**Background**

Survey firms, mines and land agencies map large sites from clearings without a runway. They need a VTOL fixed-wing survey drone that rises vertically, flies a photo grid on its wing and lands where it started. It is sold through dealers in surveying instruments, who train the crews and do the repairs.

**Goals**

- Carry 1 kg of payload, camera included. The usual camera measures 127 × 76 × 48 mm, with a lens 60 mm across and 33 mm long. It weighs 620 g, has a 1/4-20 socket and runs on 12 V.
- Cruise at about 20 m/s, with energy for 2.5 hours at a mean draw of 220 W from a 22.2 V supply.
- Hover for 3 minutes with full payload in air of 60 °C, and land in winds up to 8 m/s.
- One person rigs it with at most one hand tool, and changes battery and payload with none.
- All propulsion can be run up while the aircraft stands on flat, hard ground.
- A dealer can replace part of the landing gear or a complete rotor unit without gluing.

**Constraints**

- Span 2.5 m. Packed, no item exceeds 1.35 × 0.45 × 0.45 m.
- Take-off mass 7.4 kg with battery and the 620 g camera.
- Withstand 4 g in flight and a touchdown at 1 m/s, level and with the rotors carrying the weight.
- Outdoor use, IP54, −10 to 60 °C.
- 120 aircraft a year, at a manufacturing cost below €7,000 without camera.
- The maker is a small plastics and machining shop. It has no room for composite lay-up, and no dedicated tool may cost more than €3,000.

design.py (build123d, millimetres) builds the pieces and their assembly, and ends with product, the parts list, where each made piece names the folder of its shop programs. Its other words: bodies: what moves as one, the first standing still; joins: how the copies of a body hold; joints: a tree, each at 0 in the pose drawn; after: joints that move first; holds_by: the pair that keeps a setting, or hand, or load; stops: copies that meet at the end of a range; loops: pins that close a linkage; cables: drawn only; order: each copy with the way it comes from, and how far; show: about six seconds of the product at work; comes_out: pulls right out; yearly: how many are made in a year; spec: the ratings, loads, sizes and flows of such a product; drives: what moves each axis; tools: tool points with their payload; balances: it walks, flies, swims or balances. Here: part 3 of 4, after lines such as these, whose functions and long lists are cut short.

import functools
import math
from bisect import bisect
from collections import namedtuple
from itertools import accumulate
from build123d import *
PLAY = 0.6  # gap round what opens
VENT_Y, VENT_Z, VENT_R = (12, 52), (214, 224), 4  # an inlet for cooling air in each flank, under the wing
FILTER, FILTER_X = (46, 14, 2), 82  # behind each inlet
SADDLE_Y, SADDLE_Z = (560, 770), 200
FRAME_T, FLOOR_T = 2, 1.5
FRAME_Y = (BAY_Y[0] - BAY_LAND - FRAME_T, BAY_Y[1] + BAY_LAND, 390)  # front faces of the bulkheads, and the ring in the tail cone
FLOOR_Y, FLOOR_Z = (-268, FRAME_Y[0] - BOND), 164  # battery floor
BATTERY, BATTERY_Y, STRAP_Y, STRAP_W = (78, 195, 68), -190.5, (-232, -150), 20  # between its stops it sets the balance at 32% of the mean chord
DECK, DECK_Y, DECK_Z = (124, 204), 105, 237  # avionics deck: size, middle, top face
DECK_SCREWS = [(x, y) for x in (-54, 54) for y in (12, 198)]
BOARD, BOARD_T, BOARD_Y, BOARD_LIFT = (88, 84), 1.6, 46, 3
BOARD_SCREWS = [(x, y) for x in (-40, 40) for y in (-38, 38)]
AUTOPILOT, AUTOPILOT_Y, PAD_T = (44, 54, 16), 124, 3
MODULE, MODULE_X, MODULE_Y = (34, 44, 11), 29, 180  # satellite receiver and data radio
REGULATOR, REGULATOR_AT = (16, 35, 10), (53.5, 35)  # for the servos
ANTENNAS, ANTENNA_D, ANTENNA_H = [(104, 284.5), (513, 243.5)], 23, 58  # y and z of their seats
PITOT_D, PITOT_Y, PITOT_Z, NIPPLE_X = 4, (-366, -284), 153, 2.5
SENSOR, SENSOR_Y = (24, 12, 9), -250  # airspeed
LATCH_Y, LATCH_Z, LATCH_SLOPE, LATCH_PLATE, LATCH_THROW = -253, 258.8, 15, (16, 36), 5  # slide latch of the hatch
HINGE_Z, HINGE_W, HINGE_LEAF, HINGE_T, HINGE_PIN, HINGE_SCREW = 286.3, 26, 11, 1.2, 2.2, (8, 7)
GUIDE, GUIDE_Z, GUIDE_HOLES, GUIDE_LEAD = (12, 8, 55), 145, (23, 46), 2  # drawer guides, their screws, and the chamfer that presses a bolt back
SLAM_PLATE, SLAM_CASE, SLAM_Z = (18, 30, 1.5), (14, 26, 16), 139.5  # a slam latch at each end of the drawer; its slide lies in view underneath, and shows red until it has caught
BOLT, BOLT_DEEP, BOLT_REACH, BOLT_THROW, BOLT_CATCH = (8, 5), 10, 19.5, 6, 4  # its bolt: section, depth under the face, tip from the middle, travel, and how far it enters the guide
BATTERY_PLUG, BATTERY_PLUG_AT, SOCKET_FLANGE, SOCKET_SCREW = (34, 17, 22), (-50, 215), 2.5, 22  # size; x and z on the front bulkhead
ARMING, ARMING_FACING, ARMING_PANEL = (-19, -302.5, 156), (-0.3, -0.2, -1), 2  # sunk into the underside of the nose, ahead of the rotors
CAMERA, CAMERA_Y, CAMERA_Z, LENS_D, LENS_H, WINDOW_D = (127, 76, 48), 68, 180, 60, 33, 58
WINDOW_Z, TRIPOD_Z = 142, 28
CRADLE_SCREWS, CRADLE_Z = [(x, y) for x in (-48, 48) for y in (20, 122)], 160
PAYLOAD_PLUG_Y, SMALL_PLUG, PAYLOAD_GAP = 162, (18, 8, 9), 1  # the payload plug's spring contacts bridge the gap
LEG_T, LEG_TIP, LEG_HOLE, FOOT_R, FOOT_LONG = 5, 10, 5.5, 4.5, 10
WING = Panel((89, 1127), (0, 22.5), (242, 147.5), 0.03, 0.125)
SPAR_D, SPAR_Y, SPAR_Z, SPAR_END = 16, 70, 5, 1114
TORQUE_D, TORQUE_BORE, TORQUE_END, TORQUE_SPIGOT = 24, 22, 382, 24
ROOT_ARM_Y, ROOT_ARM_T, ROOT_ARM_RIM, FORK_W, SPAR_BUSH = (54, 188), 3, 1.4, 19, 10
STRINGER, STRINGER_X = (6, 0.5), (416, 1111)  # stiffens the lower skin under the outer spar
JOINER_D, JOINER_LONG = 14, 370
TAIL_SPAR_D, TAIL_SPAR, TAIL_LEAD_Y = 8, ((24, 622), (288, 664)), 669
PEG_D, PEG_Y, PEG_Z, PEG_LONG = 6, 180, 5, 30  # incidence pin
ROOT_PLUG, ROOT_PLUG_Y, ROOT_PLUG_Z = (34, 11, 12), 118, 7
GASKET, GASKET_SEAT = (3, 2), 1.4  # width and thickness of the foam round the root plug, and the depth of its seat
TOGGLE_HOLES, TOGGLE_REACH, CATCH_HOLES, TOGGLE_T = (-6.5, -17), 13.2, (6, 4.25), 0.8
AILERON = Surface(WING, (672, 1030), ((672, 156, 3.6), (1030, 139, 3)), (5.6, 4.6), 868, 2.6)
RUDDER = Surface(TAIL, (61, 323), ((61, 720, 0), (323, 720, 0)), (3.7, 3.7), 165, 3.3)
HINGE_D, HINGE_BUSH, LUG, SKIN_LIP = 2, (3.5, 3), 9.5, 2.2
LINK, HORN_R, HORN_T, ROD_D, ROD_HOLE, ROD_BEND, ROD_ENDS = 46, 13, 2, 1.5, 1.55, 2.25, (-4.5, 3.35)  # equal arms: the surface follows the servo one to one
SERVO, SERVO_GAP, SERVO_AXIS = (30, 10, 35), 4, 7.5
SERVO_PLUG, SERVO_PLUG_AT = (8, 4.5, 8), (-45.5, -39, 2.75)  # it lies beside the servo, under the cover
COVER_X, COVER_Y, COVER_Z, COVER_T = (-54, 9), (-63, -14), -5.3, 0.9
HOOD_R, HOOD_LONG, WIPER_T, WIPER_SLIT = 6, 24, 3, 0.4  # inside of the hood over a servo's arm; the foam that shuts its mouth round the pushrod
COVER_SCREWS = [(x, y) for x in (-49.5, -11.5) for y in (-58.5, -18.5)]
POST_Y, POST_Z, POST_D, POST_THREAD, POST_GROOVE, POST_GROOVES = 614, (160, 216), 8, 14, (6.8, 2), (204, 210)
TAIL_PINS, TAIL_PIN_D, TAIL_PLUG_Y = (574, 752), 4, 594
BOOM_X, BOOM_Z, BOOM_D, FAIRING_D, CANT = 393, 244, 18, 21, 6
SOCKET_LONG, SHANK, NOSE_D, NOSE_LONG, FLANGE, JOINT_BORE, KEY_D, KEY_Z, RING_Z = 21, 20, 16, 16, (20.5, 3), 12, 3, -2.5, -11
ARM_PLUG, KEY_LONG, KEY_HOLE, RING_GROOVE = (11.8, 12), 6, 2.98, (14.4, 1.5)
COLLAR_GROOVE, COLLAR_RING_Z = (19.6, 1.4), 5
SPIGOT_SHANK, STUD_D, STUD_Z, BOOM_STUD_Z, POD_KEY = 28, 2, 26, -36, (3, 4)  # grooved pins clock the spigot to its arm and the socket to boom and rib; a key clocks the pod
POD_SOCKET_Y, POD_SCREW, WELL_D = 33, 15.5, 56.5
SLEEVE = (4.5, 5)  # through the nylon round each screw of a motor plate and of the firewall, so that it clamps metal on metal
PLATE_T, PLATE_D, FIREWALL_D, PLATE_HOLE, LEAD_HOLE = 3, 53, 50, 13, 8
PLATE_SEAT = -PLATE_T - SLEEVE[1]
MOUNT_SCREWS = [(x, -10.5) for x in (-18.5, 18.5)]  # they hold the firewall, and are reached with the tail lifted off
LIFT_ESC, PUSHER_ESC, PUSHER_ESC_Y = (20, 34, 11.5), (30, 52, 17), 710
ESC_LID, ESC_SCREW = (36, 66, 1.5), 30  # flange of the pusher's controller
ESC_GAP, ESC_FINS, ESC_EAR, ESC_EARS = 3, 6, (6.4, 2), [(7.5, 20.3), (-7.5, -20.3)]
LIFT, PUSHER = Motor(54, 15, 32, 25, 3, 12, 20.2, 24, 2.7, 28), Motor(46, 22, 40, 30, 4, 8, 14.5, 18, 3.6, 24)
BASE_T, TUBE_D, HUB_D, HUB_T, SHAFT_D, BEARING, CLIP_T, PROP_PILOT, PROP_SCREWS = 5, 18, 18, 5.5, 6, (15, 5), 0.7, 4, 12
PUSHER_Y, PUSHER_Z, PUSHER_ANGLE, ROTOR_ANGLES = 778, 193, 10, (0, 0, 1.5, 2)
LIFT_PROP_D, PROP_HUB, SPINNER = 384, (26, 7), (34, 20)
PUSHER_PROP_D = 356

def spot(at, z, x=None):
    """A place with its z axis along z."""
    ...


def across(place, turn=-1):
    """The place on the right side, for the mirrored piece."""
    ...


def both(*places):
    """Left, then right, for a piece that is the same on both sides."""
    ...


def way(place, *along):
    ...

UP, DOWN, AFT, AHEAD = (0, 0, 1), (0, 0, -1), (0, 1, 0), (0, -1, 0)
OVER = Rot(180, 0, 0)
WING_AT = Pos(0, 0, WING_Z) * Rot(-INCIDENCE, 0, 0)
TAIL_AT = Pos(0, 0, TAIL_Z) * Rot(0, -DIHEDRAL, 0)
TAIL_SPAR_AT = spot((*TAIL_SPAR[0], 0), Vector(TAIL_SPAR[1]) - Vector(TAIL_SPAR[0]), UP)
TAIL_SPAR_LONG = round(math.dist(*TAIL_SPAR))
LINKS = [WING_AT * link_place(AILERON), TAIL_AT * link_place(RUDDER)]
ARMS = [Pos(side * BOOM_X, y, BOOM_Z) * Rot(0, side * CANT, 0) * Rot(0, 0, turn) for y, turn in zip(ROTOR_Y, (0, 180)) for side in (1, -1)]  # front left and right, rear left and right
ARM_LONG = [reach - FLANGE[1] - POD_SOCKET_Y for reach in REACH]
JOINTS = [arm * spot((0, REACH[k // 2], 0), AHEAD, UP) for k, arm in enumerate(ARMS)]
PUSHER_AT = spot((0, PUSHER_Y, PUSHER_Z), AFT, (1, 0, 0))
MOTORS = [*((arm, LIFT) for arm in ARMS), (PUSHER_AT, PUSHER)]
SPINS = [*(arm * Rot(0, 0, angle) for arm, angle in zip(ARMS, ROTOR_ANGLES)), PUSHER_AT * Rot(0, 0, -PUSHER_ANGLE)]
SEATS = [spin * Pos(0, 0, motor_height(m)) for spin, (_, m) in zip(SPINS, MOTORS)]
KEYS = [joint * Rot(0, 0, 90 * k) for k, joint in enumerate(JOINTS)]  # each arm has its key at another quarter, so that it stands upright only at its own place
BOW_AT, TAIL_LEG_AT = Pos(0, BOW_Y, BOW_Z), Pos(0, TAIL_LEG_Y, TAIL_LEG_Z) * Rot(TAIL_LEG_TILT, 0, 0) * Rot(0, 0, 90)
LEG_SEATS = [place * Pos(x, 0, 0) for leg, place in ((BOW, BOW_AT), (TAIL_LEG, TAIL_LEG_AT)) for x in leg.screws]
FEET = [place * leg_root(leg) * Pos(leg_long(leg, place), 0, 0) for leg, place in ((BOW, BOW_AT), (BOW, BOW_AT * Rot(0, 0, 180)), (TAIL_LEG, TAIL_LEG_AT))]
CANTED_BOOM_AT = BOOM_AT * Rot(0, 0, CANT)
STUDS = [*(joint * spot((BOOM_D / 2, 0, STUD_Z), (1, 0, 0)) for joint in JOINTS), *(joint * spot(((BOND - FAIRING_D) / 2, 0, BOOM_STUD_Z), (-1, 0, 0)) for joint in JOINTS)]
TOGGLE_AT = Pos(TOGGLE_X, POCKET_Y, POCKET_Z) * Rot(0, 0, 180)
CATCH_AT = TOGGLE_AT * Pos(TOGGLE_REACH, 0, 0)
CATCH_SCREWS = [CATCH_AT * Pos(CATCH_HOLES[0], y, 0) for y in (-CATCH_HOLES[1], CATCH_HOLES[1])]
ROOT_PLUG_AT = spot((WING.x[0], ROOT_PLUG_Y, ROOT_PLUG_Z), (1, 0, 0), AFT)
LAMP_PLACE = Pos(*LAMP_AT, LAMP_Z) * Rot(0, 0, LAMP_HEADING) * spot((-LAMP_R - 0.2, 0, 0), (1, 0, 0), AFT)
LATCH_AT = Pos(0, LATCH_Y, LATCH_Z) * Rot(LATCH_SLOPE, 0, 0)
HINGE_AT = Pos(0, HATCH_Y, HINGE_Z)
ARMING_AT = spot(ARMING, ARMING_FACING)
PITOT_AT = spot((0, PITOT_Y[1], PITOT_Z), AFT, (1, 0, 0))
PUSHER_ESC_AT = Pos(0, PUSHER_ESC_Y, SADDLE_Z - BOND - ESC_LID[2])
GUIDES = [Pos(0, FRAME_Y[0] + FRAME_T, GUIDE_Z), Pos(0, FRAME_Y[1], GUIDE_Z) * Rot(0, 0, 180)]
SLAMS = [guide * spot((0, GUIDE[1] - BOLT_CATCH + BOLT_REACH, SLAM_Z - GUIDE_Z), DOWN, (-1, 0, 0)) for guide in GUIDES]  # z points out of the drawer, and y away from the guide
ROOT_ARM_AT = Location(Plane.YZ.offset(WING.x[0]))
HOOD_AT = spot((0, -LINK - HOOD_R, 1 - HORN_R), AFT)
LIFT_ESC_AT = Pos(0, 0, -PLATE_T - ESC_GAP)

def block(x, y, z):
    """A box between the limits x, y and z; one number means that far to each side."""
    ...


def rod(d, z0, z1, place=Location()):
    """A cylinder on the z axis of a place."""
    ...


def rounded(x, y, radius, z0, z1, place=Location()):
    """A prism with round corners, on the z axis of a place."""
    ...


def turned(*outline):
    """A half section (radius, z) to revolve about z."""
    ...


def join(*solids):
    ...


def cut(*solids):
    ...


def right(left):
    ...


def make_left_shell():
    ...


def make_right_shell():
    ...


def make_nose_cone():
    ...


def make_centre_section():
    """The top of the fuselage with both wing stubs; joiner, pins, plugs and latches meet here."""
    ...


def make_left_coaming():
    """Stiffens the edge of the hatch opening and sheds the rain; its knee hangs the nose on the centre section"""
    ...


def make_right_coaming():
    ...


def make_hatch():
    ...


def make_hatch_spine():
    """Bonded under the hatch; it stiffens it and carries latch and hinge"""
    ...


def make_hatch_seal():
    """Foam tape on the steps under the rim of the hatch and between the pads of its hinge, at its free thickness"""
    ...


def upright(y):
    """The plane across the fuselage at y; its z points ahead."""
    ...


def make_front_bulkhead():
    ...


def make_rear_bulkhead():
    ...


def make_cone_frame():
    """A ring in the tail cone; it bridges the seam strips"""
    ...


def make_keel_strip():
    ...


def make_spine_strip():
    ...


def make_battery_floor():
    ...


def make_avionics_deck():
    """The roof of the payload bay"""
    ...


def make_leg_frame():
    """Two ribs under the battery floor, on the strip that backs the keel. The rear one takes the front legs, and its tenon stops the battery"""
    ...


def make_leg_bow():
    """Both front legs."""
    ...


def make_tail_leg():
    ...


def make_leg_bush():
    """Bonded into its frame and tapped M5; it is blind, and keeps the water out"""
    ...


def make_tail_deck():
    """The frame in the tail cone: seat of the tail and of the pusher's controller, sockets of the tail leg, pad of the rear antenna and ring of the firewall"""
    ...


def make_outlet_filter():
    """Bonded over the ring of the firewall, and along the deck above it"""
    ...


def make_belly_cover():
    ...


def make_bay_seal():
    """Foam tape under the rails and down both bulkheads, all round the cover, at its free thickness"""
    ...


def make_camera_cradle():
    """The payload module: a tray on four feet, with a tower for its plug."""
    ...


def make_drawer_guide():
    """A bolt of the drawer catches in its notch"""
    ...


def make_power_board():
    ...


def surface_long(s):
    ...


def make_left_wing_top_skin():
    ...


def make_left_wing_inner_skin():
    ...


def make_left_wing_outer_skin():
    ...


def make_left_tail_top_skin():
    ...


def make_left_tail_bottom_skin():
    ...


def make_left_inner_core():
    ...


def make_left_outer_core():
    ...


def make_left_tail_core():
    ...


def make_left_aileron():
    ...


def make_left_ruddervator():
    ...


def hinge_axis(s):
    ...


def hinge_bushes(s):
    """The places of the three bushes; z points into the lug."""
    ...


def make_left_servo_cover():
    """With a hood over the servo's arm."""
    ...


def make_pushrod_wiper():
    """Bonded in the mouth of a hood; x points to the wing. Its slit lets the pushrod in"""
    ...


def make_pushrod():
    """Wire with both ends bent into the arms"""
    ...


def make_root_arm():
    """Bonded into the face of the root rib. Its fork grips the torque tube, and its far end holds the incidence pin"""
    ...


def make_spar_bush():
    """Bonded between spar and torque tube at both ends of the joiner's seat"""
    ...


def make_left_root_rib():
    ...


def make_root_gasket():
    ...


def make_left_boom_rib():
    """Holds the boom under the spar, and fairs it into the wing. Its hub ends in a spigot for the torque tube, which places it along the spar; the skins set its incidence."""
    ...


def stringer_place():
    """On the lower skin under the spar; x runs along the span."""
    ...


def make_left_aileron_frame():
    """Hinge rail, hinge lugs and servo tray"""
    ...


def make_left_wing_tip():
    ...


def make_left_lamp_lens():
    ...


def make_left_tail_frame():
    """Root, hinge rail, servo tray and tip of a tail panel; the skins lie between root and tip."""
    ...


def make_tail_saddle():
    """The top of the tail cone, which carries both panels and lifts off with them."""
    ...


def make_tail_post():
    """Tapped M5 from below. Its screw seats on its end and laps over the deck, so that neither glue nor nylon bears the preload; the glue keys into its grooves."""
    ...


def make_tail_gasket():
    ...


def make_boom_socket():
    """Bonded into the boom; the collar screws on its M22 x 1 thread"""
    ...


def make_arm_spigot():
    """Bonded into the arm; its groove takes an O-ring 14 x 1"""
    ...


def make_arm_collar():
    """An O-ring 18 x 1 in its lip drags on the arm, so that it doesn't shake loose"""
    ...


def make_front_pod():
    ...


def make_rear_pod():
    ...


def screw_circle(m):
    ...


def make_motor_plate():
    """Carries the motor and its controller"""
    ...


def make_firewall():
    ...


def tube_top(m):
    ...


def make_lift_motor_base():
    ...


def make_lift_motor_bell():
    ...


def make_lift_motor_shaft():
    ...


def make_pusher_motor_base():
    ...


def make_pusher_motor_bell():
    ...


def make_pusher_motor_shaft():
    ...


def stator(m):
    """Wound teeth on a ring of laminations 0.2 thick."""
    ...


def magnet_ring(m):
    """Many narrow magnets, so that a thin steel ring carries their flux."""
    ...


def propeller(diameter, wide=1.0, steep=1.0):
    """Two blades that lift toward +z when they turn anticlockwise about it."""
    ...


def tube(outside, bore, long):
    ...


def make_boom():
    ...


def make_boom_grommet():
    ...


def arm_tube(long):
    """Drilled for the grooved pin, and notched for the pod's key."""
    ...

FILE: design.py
def make_grooved_pin():
    """ISO 8746, as driven."""
    with BuildPart() as pin:
        revolve(turned((0, -5), (0.76, -5), (STUD_D / 2, -4.4), (STUD_D / 2, 0), (1.75, 0), (1.4, 0.65), (0.75, 1.05), (0, 1.2)), Axis.Z)
    return pin.part


def make_pitot_probe():
    """Its nose hole takes the ram pressure, and four side holes the static pressure; each has its nipple."""
    tip_z = PITOT_Y[0] - PITOT_Y[1]
    with BuildPart() as probe:
        add(rod(PITOT_D, tip_z, 0))
        fillet(probe.edges().sort_by(Axis.Z)[0], 1.3)
        join(case((10, PITOT_D, 5), 1.5), *(rod(2, 5, 10, Pos(x, 0)) for x in (-NIPPLE_X, NIPPLE_X)))
        cut(rod(1.2, tip_z, tip_z + 12), *(rod(0.6, -3, 3, spot((0, 0, tip_z + 20), along)) for along in ((1, 0, 0), AFT)), *(rod(1.2, 3, 10, Pos(x, 0)) for x in (-NIPPLE_X, NIPPLE_X)))
    return probe.part


def make_lift_controller():
    """It hangs from two ears, fins down. The motor's phases come straight down into its potted lead block."""
    (wide, long, high), (ear, thick) = LIFT_ESC, ESC_EAR
    with BuildPart() as controller:
        add(Pos(0, 0, -high) * case(LIFT_ESC, 2))
        join(rounded((-LIFT.lead - 3.6, 0), (-5, 5), 2, -4, 0))
        with Locations((0, 0, -high)):
            with GridLocations(3.6, 0, 5, 1):
                Box(2.4, long, 2 * ESC_FINS, mode=Mode.SUBTRACT)
        with BuildSketch():
            for x, y in ESC_EARS:
                with Locations((x, y)):
                    Circle(ear / 2)
                    with Locations((-math.copysign(0.7, x), -math.copysign(3, y))):
                        Rectangle(ear - 1.4, 6)
                    Circle(3.2 / 2, mode=Mode.SUBTRACT)
        extrude(amount=-thick)
    return controller.part


def make_pusher_controller():
    """It hangs from its flange, with its fins in the cooling air."""
    wide, long, high = PUSHER_ESC
    with BuildPart() as controller:
        add(case(ESC_LID, 2))
        join(Pos(0, 0, -high) * case(PUSHER_ESC))
        with Locations((0, 0, -high)):
            with GridLocations(4.6, 0, 6, 1):
                Box(3.2, long, 14, mode=Mode.SUBTRACT)
        cut(*(rod(2.4, -1, 2, Pos(0, y)) for y in (-ESC_SCREW, ESC_SCREW)))
    return controller.part


def case(size, radius=1.0):
    """A housing that stands on z = 0."""
    return rounded((-size[0] / 2, size[0] / 2), (-size[1] / 2, size[1] / 2), radius, 0, size[2])


def screw(d, long, head, high, shape="pan"):
    """ISO 7380, ISO 10642 ("sunk") or a thread-forming screw ("pointed"), with its recess."""
    r, point_long = d / 2, 0.8 * d if shape == "pointed" else 0.12 * d
    shank = [(0, -long), (0.2 if shape == "pointed" else r - point_long, -long), (r, point_long - long)]
    crown = [(r, -high), (head / 2, 0), (0, 0)] if shape == "sunk" else [(r, 0), (head / 2, 0), (head / 2, 0.3 * high), (0.4 * head, 0.7 * high), (0.22 * head, high), (0, high)]
    with BuildPart() as piece:
        revolve(turned(*shank, *crown), Axis.Z)
        with BuildSketch(Plane.XY.offset(0 if shape == "sunk" else high)):
            RegularPolygon(0.36 * d, 6)
        extrude(amount=-0.6 * high, mode=Mode.SUBTRACT)
    return piece.part


def nut(flats, bore, high):
    with BuildPart() as piece:
        with BuildSketch():
            RegularPolygon(flats / 2, 6, major_radius=False)
            Circle(bore / 2, mode=Mode.SUBTRACT)
        extrude(amount=high)
    return piece.part


def dowel(d, long):
    with BuildPart() as pin:
        Cylinder(d / 2, long, align=(Align.CENTER, Align.CENTER, Align.MIN))
        chamfer(pin.edges().filter_by(GeomType.CIRCLE), d / 10)
    return pin.part


def make_e_clip():
    with BuildPart() as clip:
        with BuildSketch():
            Circle(11 / 2)
            Circle(5 / 2, mode=Mode.SUBTRACT)
            Polygon((0, -2.05), (6, -3), (6, 3), (0, 2.05), align=None, mode=Mode.SUBTRACT)
        extrude(amount=CLIP_T)
    return clip.part


def o_ring(bore):
    with BuildPart() as ring:
        Torus(bore / 2 + 0.5, 0.5)
    return ring.part


def make_foot():
    """On the end of a strip that comes from -x."""
    with BuildPart() as cap:
        add(rod(2 * FOOT_R, -LEG_TIP / 2 - 1.5, LEG_TIP / 2 + 1.5, spot((0, 0, 0), AFT)))
        fillet(cap.edges().filter_by(GeomType.CIRCLE), 1)
        join(rounded((-FOOT_R + 0.5, FOOT_R - 0.5), (-LEG_TIP / 2 - 1.4, LEG_TIP / 2 + 1.4), 1.5, -FOOT_LONG, 0, spot((0, 0, 0), (1, 0, 0), UP)))
        cut(block((-FOOT_LONG, 0), LEG_TIP / 2 - 0.15, LEG_T / 2 - 0.15))
    return cap.part


def make_servo_case():
    """The output axis is z, and the arm lies at z = 0."""
    return Pos(SERVO[0] / 2 - SERVO_AXIS, 0, -SERVO_GAP - SERVO[2]) * case(SERVO) - rod(5.1, -SERVO_GAP - 6, 0) + rod(7, -SERVO_GAP, 0.8 - SERVO_GAP) - rod(5.1, -10, 0)


def make_servo_output():
    with BuildPart() as output:
        add(rod(5, -SERVO_GAP - 6, 0))
        with BuildSketch():
            Circle(3.8)
            with Locations((HORN_R, 0)):
                Circle(2.2)
            make_hull()
            with Locations((HORN_R, 0)):
                Circle(ROD_HOLE / 2, mode=Mode.SUBTRACT)
        extrude(amount=HORN_T / 2, both=True)
    return output.part


def make_toggle_base():
    with BuildPart() as base:
        add(rounded((-21, 2.7), (-3.75, 3.75), 1, 0, TOGGLE_T))
        with BuildSketch(Plane.XZ):  # the safety catch, a leaf that snaps over the lever's tail
            Polygon((-20, 0), (-20, TOGGLE_T), (-25.3, TOGGLE_T), (-25.3, 8.9), (-24, 8.9), (-25.3, 10.2), (-25.9, 10.2), (-25.9, 0), align=None)
        extrude(amount=2.5, both=True)
        with BuildSketch(Plane.XZ):
            with Locations((0, 5)):
                Circle(2.7)
            with Locations((0, 2.8)):
                Rectangle(5.2, 4.4)
        extrude(amount=3.7, both=True)
        cut(block(4, 2.9, (TOGGLE_T, 10)), *(rod(2.7, -1, 2, Pos(x, 0)) for x in TOGGLE_HOLES))
        join(rod(2, -5, 5, spot((0, 0, 5), AFT)))
    return base.part


def make_toggle_lever():
    with BuildPart() as lever:
        with BuildSketch(Plane.XZ):
            with Locations((0, 5)):
                Circle(3.8)
            with Locations((-4, 3.6)):
                Circle(1.7)
            with Locations((-24.2, 8)):
                Circle(0.8)
            make_hull()
        extrude(amount=4.7, both=True)
        cut(block(40, 3.9, 8), block((0, 10), 3.9, 20), rod(2.1, -6, 6, spot((0, 0, 5), AFT)), rod(1.9, -6, 6, spot((-4, 0, 3.6), AFT)), *(rod(4.8, 0, 10, Pos(x, 0)) for x in TOGGLE_HOLES))
    return lever.part


def make_toggle_bail():
    """Drawn shut, stretched over the hook: free, it is 0.2 shorter, and so pulls the wing in."""
    front = TOGGLE_REACH + 0.9
    with BuildPart() as bail:
        with BuildLine():
            path = FilletPolyline((-4.9, -6.6, 3.6), (front, -6.6, 3.6), (front, 6.6, 3.6), (-4.9, 6.6, 3.6), radius=2.3)
        with BuildSketch(Plane((-4.9, -6.6, 3.6), z_dir=(1, 0, 0))):
            Circle(0.9)
        sweep(path=path)
        join(*(rod(1.7, side * 3.9, side * 6.6, spot((-4, 0, 3.6), AFT)) for side in (-1, 1)))
    return bail.part


def make_catch_plate():
    with BuildPart() as plate:
        add(rounded((-TOGGLE_T, 9.5), (-7.5, 7.5), 1.2, 0, TOGGLE_T))
        with BuildSketch(Plane.XZ):
            Polygon((-0.8, 0), (0, 0), (0, 5), (0.5, 6.2), (1.8, 6.7), (1.8, 7.5), (0, 6.8), (-0.8, 5.1), align=None)
        extrude(amount=3.75, both=True)
        cut(*(rod(2.7, -1, 2, Pos(CATCH_HOLES[0], y)) for y in (-CATCH_HOLES[1], CATCH_HOLES[1])))
    return plate.part


def make_hatch_latch_body():
    wide, long = LATCH_PLATE[0] / 2, LATCH_PLATE[1] / 2
    with BuildPart() as body:
        add(rounded((-wide, wide), (-long, long), 2, -1.5, 0.2))
        with BuildSketch(Plane.YZ):
            Polygon((2 - long, -13), (long - 7, -13), (long - 2, -1.5), (2 - long, -1.5), align=None)
        extrude(amount=wide - 2, both=True)
        cut(block(3.1, (-long, 8), (-11.6, -9)), rounded((-3.1, 3.1), (-11.1, 8), 1, -11, 1))
    return body.part


def make_hatch_latch_bolt():
    with BuildPart() as bolt:
        add(block(3, (-31, 8 - LATCH_THROW), (-11.5, -9.1)))
        join(rounded((-3, 3), (-11, 8 - LATCH_THROW), 1, -10, 0.2))
        cut(block(2, (-7, -3), (-1.5, 1)))  # notch for a finger nail
    return bolt.part


def hinge_leaf(side, knuckles):
    axis = spot((0, 0, HINGE_PIN), (1, 0, 0))
    with BuildPart() as leaf:
        add(block(HINGE_W / 2, (side * 1.7, side * HINGE_LEAF), (0, HINGE_T)))
        for a, b in knuckles:
            join(rod(3, a, b, axis), block((a, b), (side * 0.5, side * 2), (0.1, HINGE_T)))
        add(rod(1.5 if side > 0 else 1.6, -HINGE_W / 2, HINGE_W / 2, axis), mode=Mode.ADD if side > 0 else Mode.SUBTRACT)
        cut(*(rod(2.4, -1, 2, Pos(x, side * HINGE_SCREW[1])) for x in (-HINGE_SCREW[0], HINGE_SCREW[0])))
    return leaf.part


def make_drawer_latch_body():
    """Its face is z = 0, and its bolt leaves toward -y. Its back slopes, so that it swings into its cut-out."""
    half, long, plate = BOLT[0] / 2 + 0.1, SLAM_CASE[1] / 2, SLAM_PLATE[2]
    with BuildPart() as body:
        add(Pos(0, 0, -plate) * case(SLAM_PLATE, 2))
        with BuildSketch(Plane.YZ):
            Polygon((-long, -SLAM_CASE[2]), (long - 5, -SLAM_CASE[2]), (long, -plate), (-long, -plate), align=None)
        extrude(amount=SLAM_CASE[0] / 2, both=True)
        cut(block(half, (-long, BOLT_THROW + 0.5), (-BOLT_DEEP - BOLT[1] - 0.05, 0.05 - BOLT_DEEP)), rounded((-half, half), (-10, BOLT_THROW), 1, -BOLT_DEEP, 1))
    return body.part


def make_drawer_latch_bolt():
    """Bevelled at 45 degrees toward the guide."""
    half, flat, back = BOLT[0] / 2, -BOLT_DEEP, -BOLT_DEEP - BOLT[1]
    with BuildPart() as bolt:
        with BuildSketch(Plane.YZ):
            Polygon((-BOLT_REACH, flat), (-BOLT_REACH, back + BOLT_CATCH), (BOLT_CATCH - BOLT_REACH, back), (0, back), (0, flat), align=None)
        extrude(amount=half, both=True)
        join(rounded((-half, half), (-10, 0), 1, flat, 0))
        cut(block(half - 1, (-8.5, -1.5), (-3, 1)))  # dish for a finger tip
    return bolt.part


def make_payload_plug():
    """Eight spring contacts, as pressed; they can give 1 more."""
    with BuildPart() as plug:
        add(case(SMALL_PLUG, 2))
        with GridLocations(4, 4, 4, 2):
            Cylinder(0.6, 2 * PAYLOAD_GAP)
    return plug.part


def make_antenna():
    with BuildPart() as antenna:
        revolve(turned((5.2, 0), (ANTENNA_D / 2 + 0.5, 0), (ANTENNA_D / 2 + 0.5, 6), (ANTENNA_D / 2, 8), (ANTENNA_D / 2 - 1, ANTENNA_H - 1.5), (ANTENNA_D / 2 - 2.5, ANTENNA_H), (0, ANTENNA_H),
                       (0, 9), (3.175, 9), (3.175, 2.2), (5.2, 2.2)), Axis.Z)
    return antenna.part


def make_antenna_jack():
    """SMA bulkhead jack, thread 1/4-36; z = 0 is the antenna's seat."""
    return rod(6.35, -7, 8) + Pos(0, 0, -7) * nut(8, 1, 2) + rod(4, -12, -6)


def make_battery():
    with BuildPart() as pack:
        Box(*BATTERY, align=(Align.CENTER, Align.CENTER, Align.MIN))
        fillet(pack.edges(), 6)
    return pack.part


def make_battery_strap():
    wide, high = BATTERY[0] / 2, BATTERY[2]
    return rounded((-wide - 1, wide + 1), (-FLOOR_T - 1, high + 1), 1.5, -STRAP_W / 2, STRAP_W / 2, Location(Plane.XZ)) - block(wide, STRAP_W, (-FLOOR_T, high))


def make_camera():
    """Lens down; the tripod socket is in the rear face."""
    with BuildPart() as camera:
        add(case(CAMERA, 6))
        join(rod(LENS_D, -LENS_H, 0))
        cut(rod(6.35, CAMERA[1] / 2 - 6, 50, spot((0, 0, TRIPOD_Z), AFT)))
    return camera.part


def make_led():
    with BuildPart() as led:
        add(rod(5.8, 0, 1))
        join(rod(5, 1, 6.1), block(1.5, 0.25, (-4, 0)))
        with Locations((0, 0, 6.1)):
            Sphere(2.5)
    return led.part


def make_lift_stator():
    return stator(LIFT)


def make_pusher_stator():
    return stator(PUSHER)


def make_lift_magnet_ring():
    return magnet_ring(LIFT)


def make_pusher_magnet_ring():
    return magnet_ring(PUSHER)


@functools.cache
def make_anticlockwise_propeller():
    return propeller(LIFT_PROP_D)


def make_clockwise_propeller():
    return right(make_anticlockwise_propeller())


def make_pusher_propeller():
    return propeller(PUSHER_PROP_D, 0.7, 1.6)


def make_spinner():
    """The propeller's screws pass through its floor."""
    r, high = SPINNER[0] / 2, SPINNER[1]
    with BuildPart() as spinner:
        with BuildSketch(Plane.XZ):
            Ellipse(r, high)
            Rectangle(r, high, align=Align.MIN, mode=Mode.INTERSECT)
        revolve(axis=Axis.Z)
        cut(*(rod(d, z, high, Pos(x, 0)) for x in (-PROP_SCREWS / 2, PROP_SCREWS / 2) for d, z in ((3.2, -1), (6.2, 2))))
    return spinner.part


def battery_nose(z):
    """Keyed by its two round corners."""
    return rounded((-15, 15), (-6.5, 6.5), 6, z - 11, z) + block((0, 15), 6.5, (z - 11, z))


def make_battery_socket():
    with BuildPart() as socket:
        add(case(BATTERY_PLUG, 3))
        join(Pos(0, 0, FRAME_T) * case((2 * SOCKET_SCREW + 8, BATTERY_PLUG[1], SOCKET_FLANGE), 4))
        cut(battery_nose(BATTERY_PLUG[2]), *(rod(3.2, 0, 9, Pos(x, 0)) for x in (-SOCKET_SCREW, SOCKET_SCREW)))
    return socket.part


def make_battery_plug():
    return case(BATTERY_PLUG, 3) + battery_nose(0)


def make_arming_switch():
    """Thread M12 x 0.75; its head seats on z = 0."""
    with BuildPart() as switch:
        revolve(turned((0, -18), (5, -18), (5, -12), (6, -12), (6, 0), (7, 0), (7, 0.7), (6.2, 1.5), (4.5, 1.5), (4.5, 1.8), (0, 1.8)), Axis.Z)
        join(*(block((x - 0.25, x + 0.25), 1.1, (-23, -18)) for x in (-2.5, 2.5)))
    return switch.part


def make_board_spacer():
    return tube(6, 3.2, BOARD_LIFT)


def make_keeper():
    """Its coned teeth bite into the wire."""
    grip = ROD_D / 2 - 0.03
    with BuildPart() as ring:
        revolve(turned((grip, 0.35), (1.7, 0), (3, 0), (3, 0.25), (1.7, 0.25), (grip, 0.6)), Axis.Z)
    return ring.part


def make_hinge_bush():
    return tube(HINGE_BUSH[0], HINGE_D + 0.04, HINGE_BUSH[1])


def lead_bush(long):
    return tube(LEAD_HOLE, 6.6, long) + tube(LEAD_HOLE + 1.4, 6.6, -0.8)


# ======== The right side
def make_right_root_rib():
    return right(make_left_root_rib())


def make_right_boom_rib():
    return right(make_left_boom_rib())


def make_right_inner_core():
    return right(make_left_inner_core())


def make_right_outer_core():
    return right(make_left_outer_core())


def make_right_wing_top_skin():
    return right(make_left_wing_top_skin())


def make_right_wing_inner_skin():
    return right(make_left_wing_inner_skin())


def make_right_wing_outer_skin():
    return right(make_left_wing_outer_skin())


def make_right_aileron_frame():
    return right(make_left_aileron_frame())


def make_right_aileron():
    return right(make_left_aileron())


def make_right_wing_tip():
    return right(make_left_wing_tip())


def make_right_lamp_lens():
    return right(make_left_lamp_lens())


def make_right_servo_cover():
    return right(make_left_servo_cover())


def make_right_tail_frame():
    return right(make_left_tail_frame())


def make_right_tail_core():
    return right(make_left_tail_core())


def make_right_tail_top_skin():
    return right(make_left_tail_top_skin())


def make_right_tail_bottom_skin():
    return right(make_left_tail_bottom_skin())


def make_right_ruddervator():
    return right(make_left_ruddervator())


# ======== Places of the small pieces
HERE = Location()
RIGHT_TAIL_AT = across(TAIL_AT)
BULKHEADS = [Location(upright(y + FRAME_T)) for y in FRAME_Y[:2]]
ON_DECK = Pos(0, 0, DECK_Z)
BOARD_AT = ON_DECK * Pos(0, BOARD_Y, BOARD_LIFT)
BATTERY_SOCKET_AT = BULKHEADS[0] * Pos(*BATTERY_PLUG_AT)
SOCKET_SCREWS = [BATTERY_SOCKET_AT * Pos(x, 0) for x in (-SOCKET_SCREW, SOCKET_SCREW)]
PLATE_SEATS = [*(arm * Pos(x, y, PLATE_SEAT) for arm in ARMS for x in (-POD_SCREW, POD_SCREW) for y in (-POD_SCREW, POD_SCREW)), *(PUSHER_AT * Pos(*at, PLATE_SEAT) for at in MOUNT_SCREWS)]
ANTENNA_SEATS = [Pos(0, y, z) for y, z in ANTENNAS]
PAYLOAD_SOCKET_AT = Pos(0, PAYLOAD_PLUG_Y, DECK_Z - FLOOR_T - 1)
TAIL_PLUG_AT = Pos(0, TAIL_PLUG_Y, SADDLE_Z)
SENSOR_AT = Pos(0, SENSOR_Y, FLOOR_Z - FLOOR_T) * OVER
SPARS = both(WING_AT * spot((WING.x[0], SPAR_Y, SPAR_Z), (1, 0, 0), UP))
ROOT_ARMS = [WING_AT * ROOT_ARM_AT, WING_AT * ROOT_ARM_AT * Pos(0, 0, -2 * WING.x[0] - ROOT_ARM_T)]
SPAR_BUSHES = [spar * Pos(0, 0, z) for spar in SPARS for z in (JOINER_LONG / 2 - WING.x[0] - SPAR_BUSH, 0)]
STRINGER_LONG = STRINGER_X[1] - STRINGER_X[0]
LEFT_WIPERS = [link * Pos(HOOD_AT.position) * spot((0, HOOD_LONG - WIPER_T, 0), AFT, UP) for link in LINKS]

WIPERS = [*LEFT_WIPERS, *(across(place, 1) * Pos(0, 0, WIPER_T) * OVER for place in LEFT_WIPERS)]
ESC_SEATS = [arm * LIFT_ESC_AT * Pos(at) for arm in ARMS for at in ESC_EARS]
SERVOS = both(*(link * spot((0, -LINK, 0), (1, 0, 0), AFT) for link in LINKS))  # left aileron, left ruddervator, right aileron, right ruddervator
SERVO_ARMS = both(*(link * spot((0, -LINK, 0), (1, 0, 0), DOWN) for link in LINKS))
PUSHRODS = both(*(link * spot((0, -LINK, -HORN_R), (1, 0, 0), AFT) for link in LINKS))
HINGES = both(WING_AT * hinge_axis(AILERON), TAIL_AT * hinge_axis(RUDDER))
COVER_SEATS = both(*(link * spot((x, y, COVER_Z - COVER_T), DOWN) for link in LINKS for x, y in COVER_SCREWS))
HINGE_ROD = [round(surface_long(s) + 2 * (LUG - 3)) for s in (AILERON, RUDDER)]
HINGE_BUSHES = both(*(panel * place for panel, s in ((WING_AT, AILERON), (TAIL_AT, RUDDER)) for place in hinge_bushes(s)))
SERVO_PLUGS = both(*(link * spot(SERVO_PLUG_AT, AFT, (1, 0, 0)) for link in LINKS))
TOGGLES, CATCHES, ROOT_PLUGS, LAMPS = (both(WING_AT * place) for place in (TOGGLE_AT, CATCH_AT, ROOT_PLUG_AT, LAMP_PLACE))
BEARINGS = [place * Pos(0, 0, z) for place, m in MOTORS for z in (0, tube_top(m) - BEARING[1])]
TAPPING_SMALL, TAPPING_LARGE = (2.2, 6.5, 4.2, 1.83, "pointed"), (2.9, 9.5, 5.5, 2.41, "pointed")
BUTTON_HEAD, FLANGE_HEAD = {3: (5.7, 1.65), 4: (7.6, 2.2), 5: (9.5, 2.75)}, {3: (6.9, 0.7), 5: (11.8, 1.1)}


def button_screw(d, long):
    return screw(d, long, *BUTTON_HEAD[d])


def flanged_screw(d, long):
    """ISO 7380-2."""
    return button_screw(d, long) + (rod(FLANGE_HEAD[d][0], 0, FLANGE_HEAD[d][1]) - rod(d, 0, 2))


def each(places, piece):
    return [place * piece for place in places]


if __name__ == "__main__":
    assembly = Compound(children=[
        HERE * make_left_shell(),  # Left shell-1
        HERE * make_right_shell(),  # Right shell-1
        HERE * make_nose_cone(),  # Nose cone-1
        PITOT_AT * make_pitot_probe(),  # Pitot probe-1
        HERE * make_centre_section(),  # Centre section-1
        HERE * make_left_coaming(),  # Left coaming-1
        HERE * make_right_coaming(),  # Right coaming-1
        BULKHEADS[0] * make_front_bulkhead(),  # Front bulkhead-1
        BULKHEADS[1] * make_rear_bulkhead(),  # Rear bulkhead-1
        HERE * make_cone_frame(),  # Cone frame-1
        HERE * make_keel_strip(),  # Keel strip-1
        HERE * make_spine_strip(),  # Spine strip-1
        Pos(0, 0, FLOOR_Z - FLOOR_T) * make_battery_floor(),  # Battery floor-1
        HERE * make_leg_frame(),  # Leg frame-1
        HERE * make_tail_deck(),  # Tail deck-1
        *each(both(spot((FILTER_X, sum(VENT_Y) / 2, sum(VENT_Z) / 2), (-1, 0, 0), AFT)), case(FILTER)),  # Air filter
        PUSHER_AT * Pos(0, 0, SADDLE_Y[1] + PLAY - FILTER[2] - PUSHER_Y) * make_outlet_filter(),  # Outlet filter-1
        BOW_AT * make_leg_bow(),  # Leg bow-1
        TAIL_LEG_AT * make_tail_leg(),  # Tail leg-1
        *each(LEG_SEATS, make_leg_bush()),  # Leg bush
        *each([seat * Pos(0, 0, -LEG_T) * OVER for seat in LEG_SEATS], button_screw(5, 14)),  # Leg screw
        *each(FEET, make_foot()),  # Foot

        HERE * make_hatch(),  # Hatch-1
        HERE * make_hatch_spine(),  # Hatch spine-1
        HERE * make_hatch_seal(),  # Hatch seal-1
        LATCH_AT * make_hatch_latch_body(),  # Hatch latch body-1
        LATCH_AT * make_hatch_latch_bolt(),  # Hatch latch bolt-1
        HINGE_AT * hinge_leaf(1, [(-HINGE_W / 2, -5), (5, HINGE_W / 2)]),  # Fixed hinge leaf-1
        HINGE_AT * hinge_leaf(-1, [(-4.8, 4.8)]),  # Moving hinge leaf-1
        *each([HINGE_AT * Pos(x * HINGE_SCREW[0], y * HINGE_SCREW[1], HINGE_T) for y in (1, -1) for x in (1, -1)], screw(*TAPPING_SMALL)),  # Hinge screw

        Pos(0, BATTERY_Y, FLOOR_Z) * make_battery(),  # Battery-1
        *each([Pos(0, y, FLOOR_Z) for y in STRAP_Y], make_battery_strap()),  # Battery strap
        BATTERY_SOCKET_AT * make_battery_socket(),  # Battery socket-1
        *each([place * Pos(0, 0, FRAME_T + SOCKET_FLANGE) for place in SOCKET_SCREWS], button_screw(3, 10)),  # Socket screw
        *each([place * OVER for place in SOCKET_SCREWS], nut(5.5, 3, 4)),  # Socket nut
        BATTERY_SOCKET_AT * Pos(0, 0, BATTERY_PLUG[2]) * make_battery_plug(),  # Battery plug-1
        ARMING_AT * make_arming_switch(),  # Arming switch-1
        ARMING_AT * Pos(0, 0, -ARMING_PANEL - 3) * nut(14, 12, 3),  # Arming nut-1
        SENSOR_AT * case(SENSOR),  # Airspeed sensor-1
        Pos(0, 0, DECK_Z - FLOOR_T) * make_avionics_deck(),  # Avionics deck-1
        *each([ON_DECK * Pos(x, y, -FLOOR_T) * OVER for x, y in DECK_SCREWS], screw(*TAPPING_LARGE)),  # Deck screw
        BOARD_AT * make_power_board(),  # Power board-1
        *each([BOARD_AT * Pos(x, y, -BOARD_LIFT) for x, y in BOARD_SCREWS], make_board_spacer()),  # Board spacer
        *each([BOARD_AT * Pos(x, y, BOARD_T) for x, y in BOARD_SCREWS], button_screw(3, 12)),  # Board screw
        *each([BOARD_AT * Pos(x, y, -BOARD_LIFT - FLOOR_T) * OVER for x, y in BOARD_SCREWS], nut(5.5, 3, 4)),  # Board nut
        ON_DECK * Pos(0, AUTOPILOT_Y) * case((*AUTOPILOT[:2], PAD_T)),  # Damping pad-1
        ON_DECK * Pos(0, AUTOPILOT_Y, PAD_T) * case(AUTOPILOT, 3),  # Autopilot-1
        ON_DECK * Pos(MODULE_X, MODULE_Y) * case(MODULE, 2),  # Satellite receiver-1
        ON_DECK * Pos(-MODULE_X, MODULE_Y) * case(MODULE, 2),  # Data radio-1
        ON_DECK * Pos(REGULATOR_AT) * case(REGULATOR, 2),  # Servo regulator-1
        *each(ANTENNA_SEATS, make_antenna_jack()),  # Antenna jack
        *each(ANTENNA_SEATS, nut(8, 6.35, 2)),  # Antenna nut
        *each(ANTENNA_SEATS, make_antenna()),  # Antenna

        *each(GUIDES, make_drawer_guide()),  # Drawer guide
        *each([guide * spot((0, -FRAME_T, z), AHEAD) for guide in GUIDES for z in GUIDE_HOLES], button_screw(3, 8)),  # Guide screw
        *each(SLAMS, make_drawer_latch_body()),  # Drawer latch body
        *each(SLAMS, make_drawer_latch_bolt()),  # Drawer latch bolt
        HERE * make_belly_cover(),  # Belly cover-1
        HERE * make_bay_seal(),  # Bay seal-1
        Pos(0, CAMERA_Y, WINDOW_Z) * tube(WINDOW_D, 0, 1.5),  # Camera window-1
        HERE * make_camera_cradle(),  # Camera cradle-1
        *each([Pos(x, y, CRADLE_Z + 2) for x, y in CRADLE_SCREWS], screw(*TAPPING_LARGE)),  # Cradle screw
        Pos(0, CAMERA_Y, CAMERA_Z) * make_camera(),  # Camera-1
        spot((0, CAMERA_Y + CAMERA[1] / 2 + 3, CAMERA_Z + TRIPOD_Z), AFT) * screw(6.35, 8, 11, 3),  # Camera screw-1
        PAYLOAD_SOCKET_AT * case(SMALL_PLUG, 2),  # Payload socket-1
        PAYLOAD_SOCKET_AT * Pos(0, 0, -PAYLOAD_GAP) * OVER * make_payload_plug(),  # Payload plug-1

        WING_AT * spot((-JOINER_LONG / 2, SPAR_Y, SPAR_Z), (1, 0, 0)) * tube(JOINER_D - 0.1, JOINER_D - 4, JOINER_LONG),  # Wing joiner-1
        *each(SPARS, tube(SPAR_D, JOINER_D, SPAR_END - WING.x[0])),  # Wing spar
        *each(SPARS, tube(TORQUE_D, TORQUE_BORE, TORQUE_END - WING.x[0])),  # Torque tube
        *each(SPAR_BUSHES, make_spar_bush()),  # Spar bush
        *each(ROOT_ARMS, make_root_arm()),  # Root arm
        *each(both(WING_AT * stringer_place()), block((0, STRINGER_LONG), STRINGER[0] / 2, (0, STRINGER[1]))),  # Stringer
        WING_AT * make_left_root_rib(),  # Left root rib-1
        WING_AT * make_right_root_rib(),  # Right root rib-1
        WING_AT * make_left_boom_rib(),  # Left boom rib-1
        WING_AT * make_right_boom_rib(),  # Right boom rib-1
        WING_AT * make_left_inner_core(),  # Left inner core-1
        WING_AT * make_right_inner_core(),  # Right inner core-1
        WING_AT * make_left_outer_core(),  # Left outer core-1
        WING_AT * make_right_outer_core(),  # Right outer core-1
        WING_AT * make_left_wing_top_skin(),  # Left wing top skin-1
        WING_AT * make_right_wing_top_skin(),  # Right wing top skin-1
        WING_AT * make_left_wing_inner_skin(),  # Left wing inner skin-1
        WING_AT * make_right_wing_inner_skin(),  # Right wing inner skin-1
        WING_AT * make_left_wing_outer_skin(),  # Left wing outer skin-1
        WING_AT * make_right_wing_outer_skin(),  # Right wing outer skin-1
        WING_AT * make_left_aileron_frame(),  # Left aileron frame-1
        WING_AT * make_right_aileron_frame(),  # Right aileron frame-1
        WING_AT * make_left_aileron(),  # Left aileron-1
        WING_AT * make_right_aileron(),  # Right aileron-1
        *each([hinge * Pos(0, 0, 3 - LUG) for hinge in HINGES[::2]], tube(HINGE_D, 0, HINGE_ROD[0])),  # Aileron hinge rod
        WING_AT * make_left_wing_tip(),  # Left wing tip-1
        WING_AT * make_right_wing_tip(),  # Right wing tip-1
        WING_AT * make_left_lamp_lens(),  # Left lamp lens-1
        WING_AT * make_right_lamp_lens(),  # Right lamp lens-1
        LAMPS[0] * Pos(0, 0, -1.2) * make_led(),  # Red lamp-1
        LAMPS[1] * Pos(0, 0, -1.2) * make_led(),  # Green lamp-1
        *each(both(WING_AT * spot((WING.x[0] - PEG_LONG / 2, PEG_Y, PEG_Z), (1, 0, 0))), dowel(PEG_D, PEG_LONG)),  # Incidence pin
        *each(ROOT_PLUGS, case(ROOT_PLUG)),  # Root plug
        *each([plug * OVER for plug in ROOT_PLUGS], case(ROOT_PLUG)),  # Root socket
        *each([plug * Pos(0, 0, -GASKET_SEAT) for plug in ROOT_PLUGS], make_root_gasket()),  # Root gasket
        *each(TOGGLES, make_toggle_base()),  # Wing latch base
        *each(TOGGLES, make_toggle_lever()),  # Wing latch lever
        *each(TOGGLES, make_toggle_bail()),  # Wing latch bail
        *each([toggle * Pos(x, 0, TOGGLE_T) for toggle in TOGGLES for x in TOGGLE_HOLES], screw(*TAPPING_SMALL)),  # Latch screw
        *each(CATCHES, make_catch_plate()),  # Catch plate
        *each(both(*(WING_AT * place * Pos(0, 0, TOGGLE_T) for place in CATCH_SCREWS)), screw(*TAPPING_SMALL)),  # Catch screw

        HERE * make_tail_saddle(),  # Tail saddle-1
        Pos(0, POST_Y, POST_Z[0]) * make_tail_post(),  # Tail post-1
        Pos(0, POST_Y, POST_Z[0]) * OVER * flanged_screw(5, 12),  # Tail screw-1
        *each([Pos(0, y, SADDLE_Z - 8) for y in TAIL_PINS], dowel(TAIL_PIN_D, 16)),  # Tail pin
        TAIL_PLUG_AT * case(SMALL_PLUG, 2),  # Tail plug-1
        TAIL_PLUG_AT * OVER * case(SMALL_PLUG, 2),  # Tail socket-1
        TAIL_PLUG_AT * Pos(0, 0, -GASKET_SEAT) * make_tail_gasket(),  # Tail gasket-1
        *each(both(TAIL_AT * TAIL_SPAR_AT), tube(TAIL_SPAR_D, TAIL_SPAR_D - 2, TAIL_SPAR_LONG)),  # Tail spar
        TAIL_AT * make_left_tail_frame(),  # Left tail frame-1
        RIGHT_TAIL_AT * make_right_tail_frame(),  # Right tail frame-1
        TAIL_AT * make_left_tail_core(),  # Left tail core-1
        RIGHT_TAIL_AT * make_right_tail_core(),  # Right tail core-1
        TAIL_AT * make_left_tail_top_skin(),  # Left tail top skin-1
        RIGHT_TAIL_AT * make_right_tail_top_skin(),  # Right tail top skin-1
        TAIL_AT * make_left_tail_bottom_skin(),  # Left tail bottom skin-1
        RIGHT_TAIL_AT * make_right_tail_bottom_skin(),  # Right tail bottom skin-1
        TAIL_AT * make_left_ruddervator(),  # Left ruddervator-1
        RIGHT_TAIL_AT * make_right_ruddervator(),  # Right ruddervator-1
        *each([hinge * Pos(0, 0, 3 - LUG) for hinge in HINGES[1::2]], tube(HINGE_D, 0, HINGE_ROD[1])),  # Ruddervator hinge rod

        *each(SERVOS, make_servo_case()),  # Servo case
        *each(SERVO_ARMS, make_servo_output()),  # Servo output
        *each(SERVO_PLUGS, case(SERVO_PLUG)),  # Servo plug
        *each([plug * OVER for plug in SERVO_PLUGS], case(SERVO_PLUG)),  # Servo socket
        *each(HINGE_BUSHES, make_hinge_bush()),  # Hinge bush
        *each(PUSHRODS, make_pushrod()),  # Pushrod
        *each([place * Pos(x, 0, -HORN_T / 2 - 0.1) * OVER for place in PUSHRODS for x in (0, LINK)], make_keeper()),  # Keeper
        *each(LINKS, make_left_servo_cover()),  # Left servo cover
        *each([across(link) for link in LINKS], make_right_servo_cover()),  # Right servo cover
        *each(WIPERS, make_pushrod_wiper()),  # Pushrod wiper
        *each(COVER_SEATS, screw(*TAPPING_SMALL)),  # Cover screw

        *each(both(CANTED_BOOM_AT), make_boom()),  # Boom
        *each(both(CANTED_BOOM_AT), make_boom_grommet()),  # Boom grommet
        *each(KEYS, make_boom_socket()),  # Boom socket
        *each([joint * Pos(0, 0, -NOSE_LONG - 1) * OVER for joint in JOINTS], tube(ARM_PLUG[0], 0, ARM_PLUG[1])),  # Boom connector
        *each([joint * Pos(0, 0, -NOSE_LONG - 1) for joint in JOINTS], tube(ARM_PLUG[0], 0, ARM_PLUG[1])),  # Arm connector
        *each(KEYS, make_arm_spigot()),  # Arm spigot
        *each([key * spot((10 - KEY_LONG, 0, KEY_Z), (1, 0, 0)) for key in KEYS], dowel(KEY_D, KEY_LONG)),  # Arm key
        *each(STUDS, make_grooved_pin()),  # Grooved pin
        *each([joint * Pos(0, 0, RING_Z) for joint in JOINTS], o_ring(14.1)),  # O-ring
        *each(JOINTS, make_arm_collar()),  # Arm collar
        *each([joint * Pos(0, 0, COLLAR_RING_Z) for joint in JOINTS], o_ring(BOOM_D)),  # Collar ring
        *each([joint * Pos(0, 0, FLANGE[1]) for joint in JOINTS[:2]], arm_tube(ARM_LONG[0])),  # Front arm tube
        *each([joint * Pos(0, 0, FLANGE[1]) for joint in JOINTS[2:]], arm_tube(ARM_LONG[1])),  # Rear arm tube
        *each(ARMS[:2], make_front_pod()),  # Front pod
        *each(ARMS[2:], make_rear_pod()),  # Rear pod
        *each(ARMS, make_motor_plate()),  # Motor plate
        *each(PLATE_SEATS, tube(SLEEVE[0], 3.2, SLEEVE[1])),  # Sleeve
        *each([seat * OVER for seat in PLATE_SEATS], flanged_screw(3, 8)),  # Plate screw
        *each([arm * LIFT_ESC_AT for arm in ARMS], make_lift_controller()),  # Lift controller
        *each(ESC_SEATS, tube(6, 3.2, ESC_GAP)),  # Controller spacer
        *each([seat * Pos(0, 0, -ESC_EAR[1]) * OVER for seat in ESC_SEATS], button_screw(3, 8)),  # Lift controller screw
        *each([arm * Pos(-LIFT.lead, 0, -PLATE_T) for arm in ARMS], lead_bush(PLATE_T)),  # Lift lead bush

        *each(ARMS, make_lift_motor_base()),  # Lift motor base
        *each([arm * place * Pos(0, 0, -PLATE_T) * OVER for arm in ARMS for place in screw_circle(LIFT)], screw(3, 8, 6.72, 1.86, "sunk")),  # Motor screw
        *each(ARMS, make_lift_stator()),  # Lift stator
        *each(SPINS[:4], make_lift_magnet_ring()),  # Lift magnet ring
        *each(SPINS[:4], make_lift_motor_bell()),  # Lift motor bell
        *each(SPINS[:4], make_lift_motor_shaft()),  # Lift motor shaft
        *each([SEATS[1], SEATS[2]], make_anticlockwise_propeller()),  # Anticlockwise propeller
        *each([SEATS[0], SEATS[3]], make_clockwise_propeller()),  # Clockwise propeller
        PUSHER_AT * make_firewall(),  # Firewall-1
        *each([PUSHER_AT * place * Pos(0, 0, -PLATE_T) * OVER for place in screw_circle(PUSHER)], button_screw(4, 8)),  # Firewall screw
        PUSHER_AT * Pos(-PUSHER.lead, 0, -PLATE_T) * lead_bush(PLATE_T + BASE_T),  # Pusher lead bush-1
        PUSHER_AT * make_pusher_motor_base(),  # Pusher motor base-1
        PUSHER_AT * make_pusher_stator(),  # Pusher stator-1
        SPINS[4] * make_pusher_magnet_ring(),  # Pusher magnet ring-1
        SPINS[4] * make_pusher_motor_bell(),  # Pusher motor bell-1
        SPINS[4] * make_pusher_motor_shaft(),  # Pusher motor shaft-1
        SEATS[4] * Pos(0, 0, PROP_HUB[1]) * OVER * make_pusher_propeller(),  # Pusher propeller-1
        PUSHER_ESC_AT * make_pusher_controller(),  # Pusher controller-1

        *each([PUSHER_ESC_AT * Pos(0, y, ESC_LID[2]) for y in (-ESC_SCREW, ESC_SCREW)], screw(*TAPPING_SMALL)),  # Controller screw
        *each(BEARINGS, tube(BEARING[0], 9.1, BEARING[1])),  # Bearing outer ring
        *each(BEARINGS, tube(8.9, SHAFT_D, BEARING[1])),  # Bearing inner ring
        *each([spin * Pos(0, 0, -CLIP_T - 0.05) for spin in SPINS], make_e_clip()),  # E-clip
        *each([seat * Pos(x, 0, PROP_HUB[1]) for seat in SEATS[:4] for x in (-PROP_SCREWS / 2, PROP_SCREWS / 2)], button_screw(3, 12)),  # Propeller screw
        SEATS[4] * Pos(0, 0, PROP_HUB[1]) * make_spinner(),  # Spinner-1
        *each([SEATS[4] * Pos(x, 0, PROP_HUB[1] + 2) for x in (-PROP_SCREWS / 2, PROP_SCREWS / 2)], button_screw(3, 14)),  # Spinner screw
    ])


# ======== Product
RED, BLACK, SILVER, ANODISED = "#e0141c paint", "#151517 paint", "aluminium", "#151517 anodised"
SIDES = {"Left": 1, "Right": -1}
ROTORS = ["front left rotor", "front right rotor", "rear left rotor", "rear right rotor", "pusher"]
PROPELLERS = ["Clockwise propeller-1", "Anticlockwise propeller-1", "Anticlockwise propeller-2", "Clockwise propeller-2", "Pusher propeller-1"]
TURNS = (-1, 1, 1, -1)
BOLTS = ["front bolt", "rear bolt"]
SURFACES = [("Left aileron", 20), ("Left ruddervator", 25), ("Right aileron", 20), ("Right ruddervator", 25)]  # with their travel to each side


def xyz(v):
    return [round(n, 4) for n in v]


def some(name, k, count):
    """The copies that belong to unit k, which has so many of them."""
    return [f"{name}-{(k - 1) * count + n + 1}" for n in range(count)]


def made(material, finish, *names, **more):
    return {name: {"folder": name.lower().replace(" ", "_"), "material": material, "finish": finish, **more} for name in names}


def handed(*names):
    return [f"{side} {name}" for name in names for side in SIDES]


def bought(what, finish, grams, material, **more):
    return {"bought": what, "finish": finish, "grams": grams, "material": material, **more}


def carbon(outside, bore, long, finish="#151517 plastic"):
    return bought(f"carbon fibre {'tube' if bore else 'rod'} {outside:g} x {f'{bore:g} x ' if bore else ''}{long:g}", finish, round(math.pi / 4 * (outside**2 - bore**2) * long * 1.55e-3, 1), "carbon fibre")


def thread(male, d, pitch, start, end):
    return {"male": male, "d": d, "pitch": pitch, "from": xyz(start), "to": xyz(end)}


def motor_pieces(k):
    """Base, stator, magnet ring, bell and shaft of motor k."""
    kind, n = ("Lift", k) if k < 5 else ("Pusher", 1)
    return [f"{kind} {piece}-{n}" for piece in ("motor base", "stator", "magnet ring", "motor bell", "motor shaft")]


def propeller_pieces(k):
    """Propeller k and what holds it, in their order."""
    return [[PROPELLERS[k - 1]], *([some("Propeller screw", k, 2)] if k < 5 else [["Spinner-1"], some("Spinner screw", 1, 2)])]


def bond(first, *others, how="glue"):
    return [[first, other, how] for other in others]


def hinge(name, on, place, moves=None, **more):
    return {"name": name, "type": "hinge", "on": on, "moves": moves or name, "at": xyz(place.position), "axis": xyz(way(place, 0, 0, 1)), **more}


# ---- What is bonded and pressed
# "glue" is epoxy on the airframe and retaining compound in the motors; modules, servos, filters and seals are on adhesive tape and peel off for service
# Fuselage, wing panels and tail cure in cradles of their outer shape; the drawer, with shims in its rear channel, spaces the bulkheads meanwhile.
# A bead of thickened epoxy joins the inner lower skin to the torque tube, and so halves its span under the groove.
# The second half of each blind-mate plug is bonded while the two are mated, so that they line up, and the tail post while the saddle is seated. The latches are bedded in epoxy, and don't slip on their screws;
# those of the drawer go in last, while it is held home, so that both bolts lie on their ledges.
# The motors' bearings are bonded while a clamp takes up their end play, and each rotor is balanced to G 6.3 with putty in its bell.
# Medium thread lock goes on the screws of legs, propellers, spinner, motors, lift controllers, plates and firewall; guide, tail and camera screws have a nylon patch.
def wing_joins(side, k):
    root, boom, inner, outer, frame, tip_ = (f"{side} {name}-1" for name in ("root rib", "boom rib", "inner core", "outer core", "aileron frame", "wing tip"))
    bushes, arm = some("Spar bush", k, 2), f"Root arm-{k}"
    return [*bond(f"Wing spar-{k}", *bushes, boom, outer, tip_), *bond(f"Torque tube-{k}", *bushes, root, arm, boom, inner, f"{side} wing inner skin-1"), *bond(arm, root, f"Incidence pin-{k}"),
            *bond(root, f"Incidence pin-{k}", f"Root plug-{k}"), *bond(f"Boom-{k}", boom, f"Boom grommet-{k}"),
            *bond(frame, *frame_fittings(2 * k - 1)), *bond(f"{side} aileron-1", f"Aileron hinge rod-{k}"), *bond(root, f"Wing latch base-{k}"), *bond(f"{side} servo cover-1", f"Pushrod wiper-{2 * k - 1}"),
            *bond(f"{side} wing top skin-1", root, boom, inner, outer, frame, tip_, f"{side} wing inner skin-1", f"{side} wing outer skin-1"), *bond(f"{side} wing inner skin-1", root, inner, boom), *bond(f"{side} wing outer skin-1", boom, outer, frame, tip_, f"Stringer-{k}"),
            *bond(tip_, f"{side} lamp lens-1", f"{'Red' if k == 1 else 'Green'} lamp-1"), *bond("Centre section-1", f"Root socket-{k}", f"Root gasket-{k}", f"Catch plate-{k}", f"Air filter-{k}")]


def frame_fittings(n):
    """What the frame of control surface n carries."""
    return [f"Servo case-{n}", f"Servo socket-{n}", f"Servo plug-{n}", *some("Hinge bush", n, 3)]


def tail_joins(side, k):
    frame, foam = f"{side} tail frame-1", f"{side} tail core-1"
    return [*bond(f"Tail spar-{k}", "Tail saddle-1", frame, foam), *bond(frame, "Tail saddle-1", *frame_fittings(2 * k)), *bond(f"{side} ruddervator-1", f"Ruddervator hinge rod-{k}"),
            *bond(f"{side} tail top skin-1", frame, foam, f"{side} tail bottom skin-1"), *bond(f"{side} tail bottom skin-1", frame, foam), *bond(f"{side} servo cover-2", f"Pushrod wiper-{2 * k}")]


def arm_names(k):
    """Tube and pod of arm k."""
    return [f"{'Front' if k < 3 else 'Rear'} {piece}-{2 - k % 2}" for piece in ("arm tube", "pod")]


def arm_joins(k):
    arm, shell = arm_names(k)
    return [*bond(f"Boom socket-{k}", f"Boom-{2 - k % 2}", f"Boom connector-{k}"), *bond(f"Arm spigot-{k}", arm, f"Arm connector-{k}"), *bond(f"Arm spigot-{k}", f"Arm key-{k}", f"Grooved pin-{k}", how="press"),
            *bond(f"Boom socket-{k}", f"Grooved pin-{k + 4}", how="press"), *bond(shell, arm, *some("Sleeve", k, 4)), *bond(f"Motor plate-{k}", f"Lift lead bush-{k}")]


def motor_joins(k):
    base, wound, ring, bell, shaft = motor_pieces(k)
    pushed = bond(shaft, *some("Bearing inner ring", k, 2), how="press")  # a push fit: the rotor comes out when its clip is off
    return [*bond(base, wound, *some("Bearing outer ring", k, 2)), *bond(bell, ring), *bond(shaft, bell, how="press"), *pushed]


FRAMES = ["Nose cone-1", "Centre section-1", "Front bulkhead-1", "Rear bulkhead-1", "Keel strip-1", "Spine strip-1", "Cone frame-1", "Battery floor-1", "Leg frame-1", "Tail deck-1"]
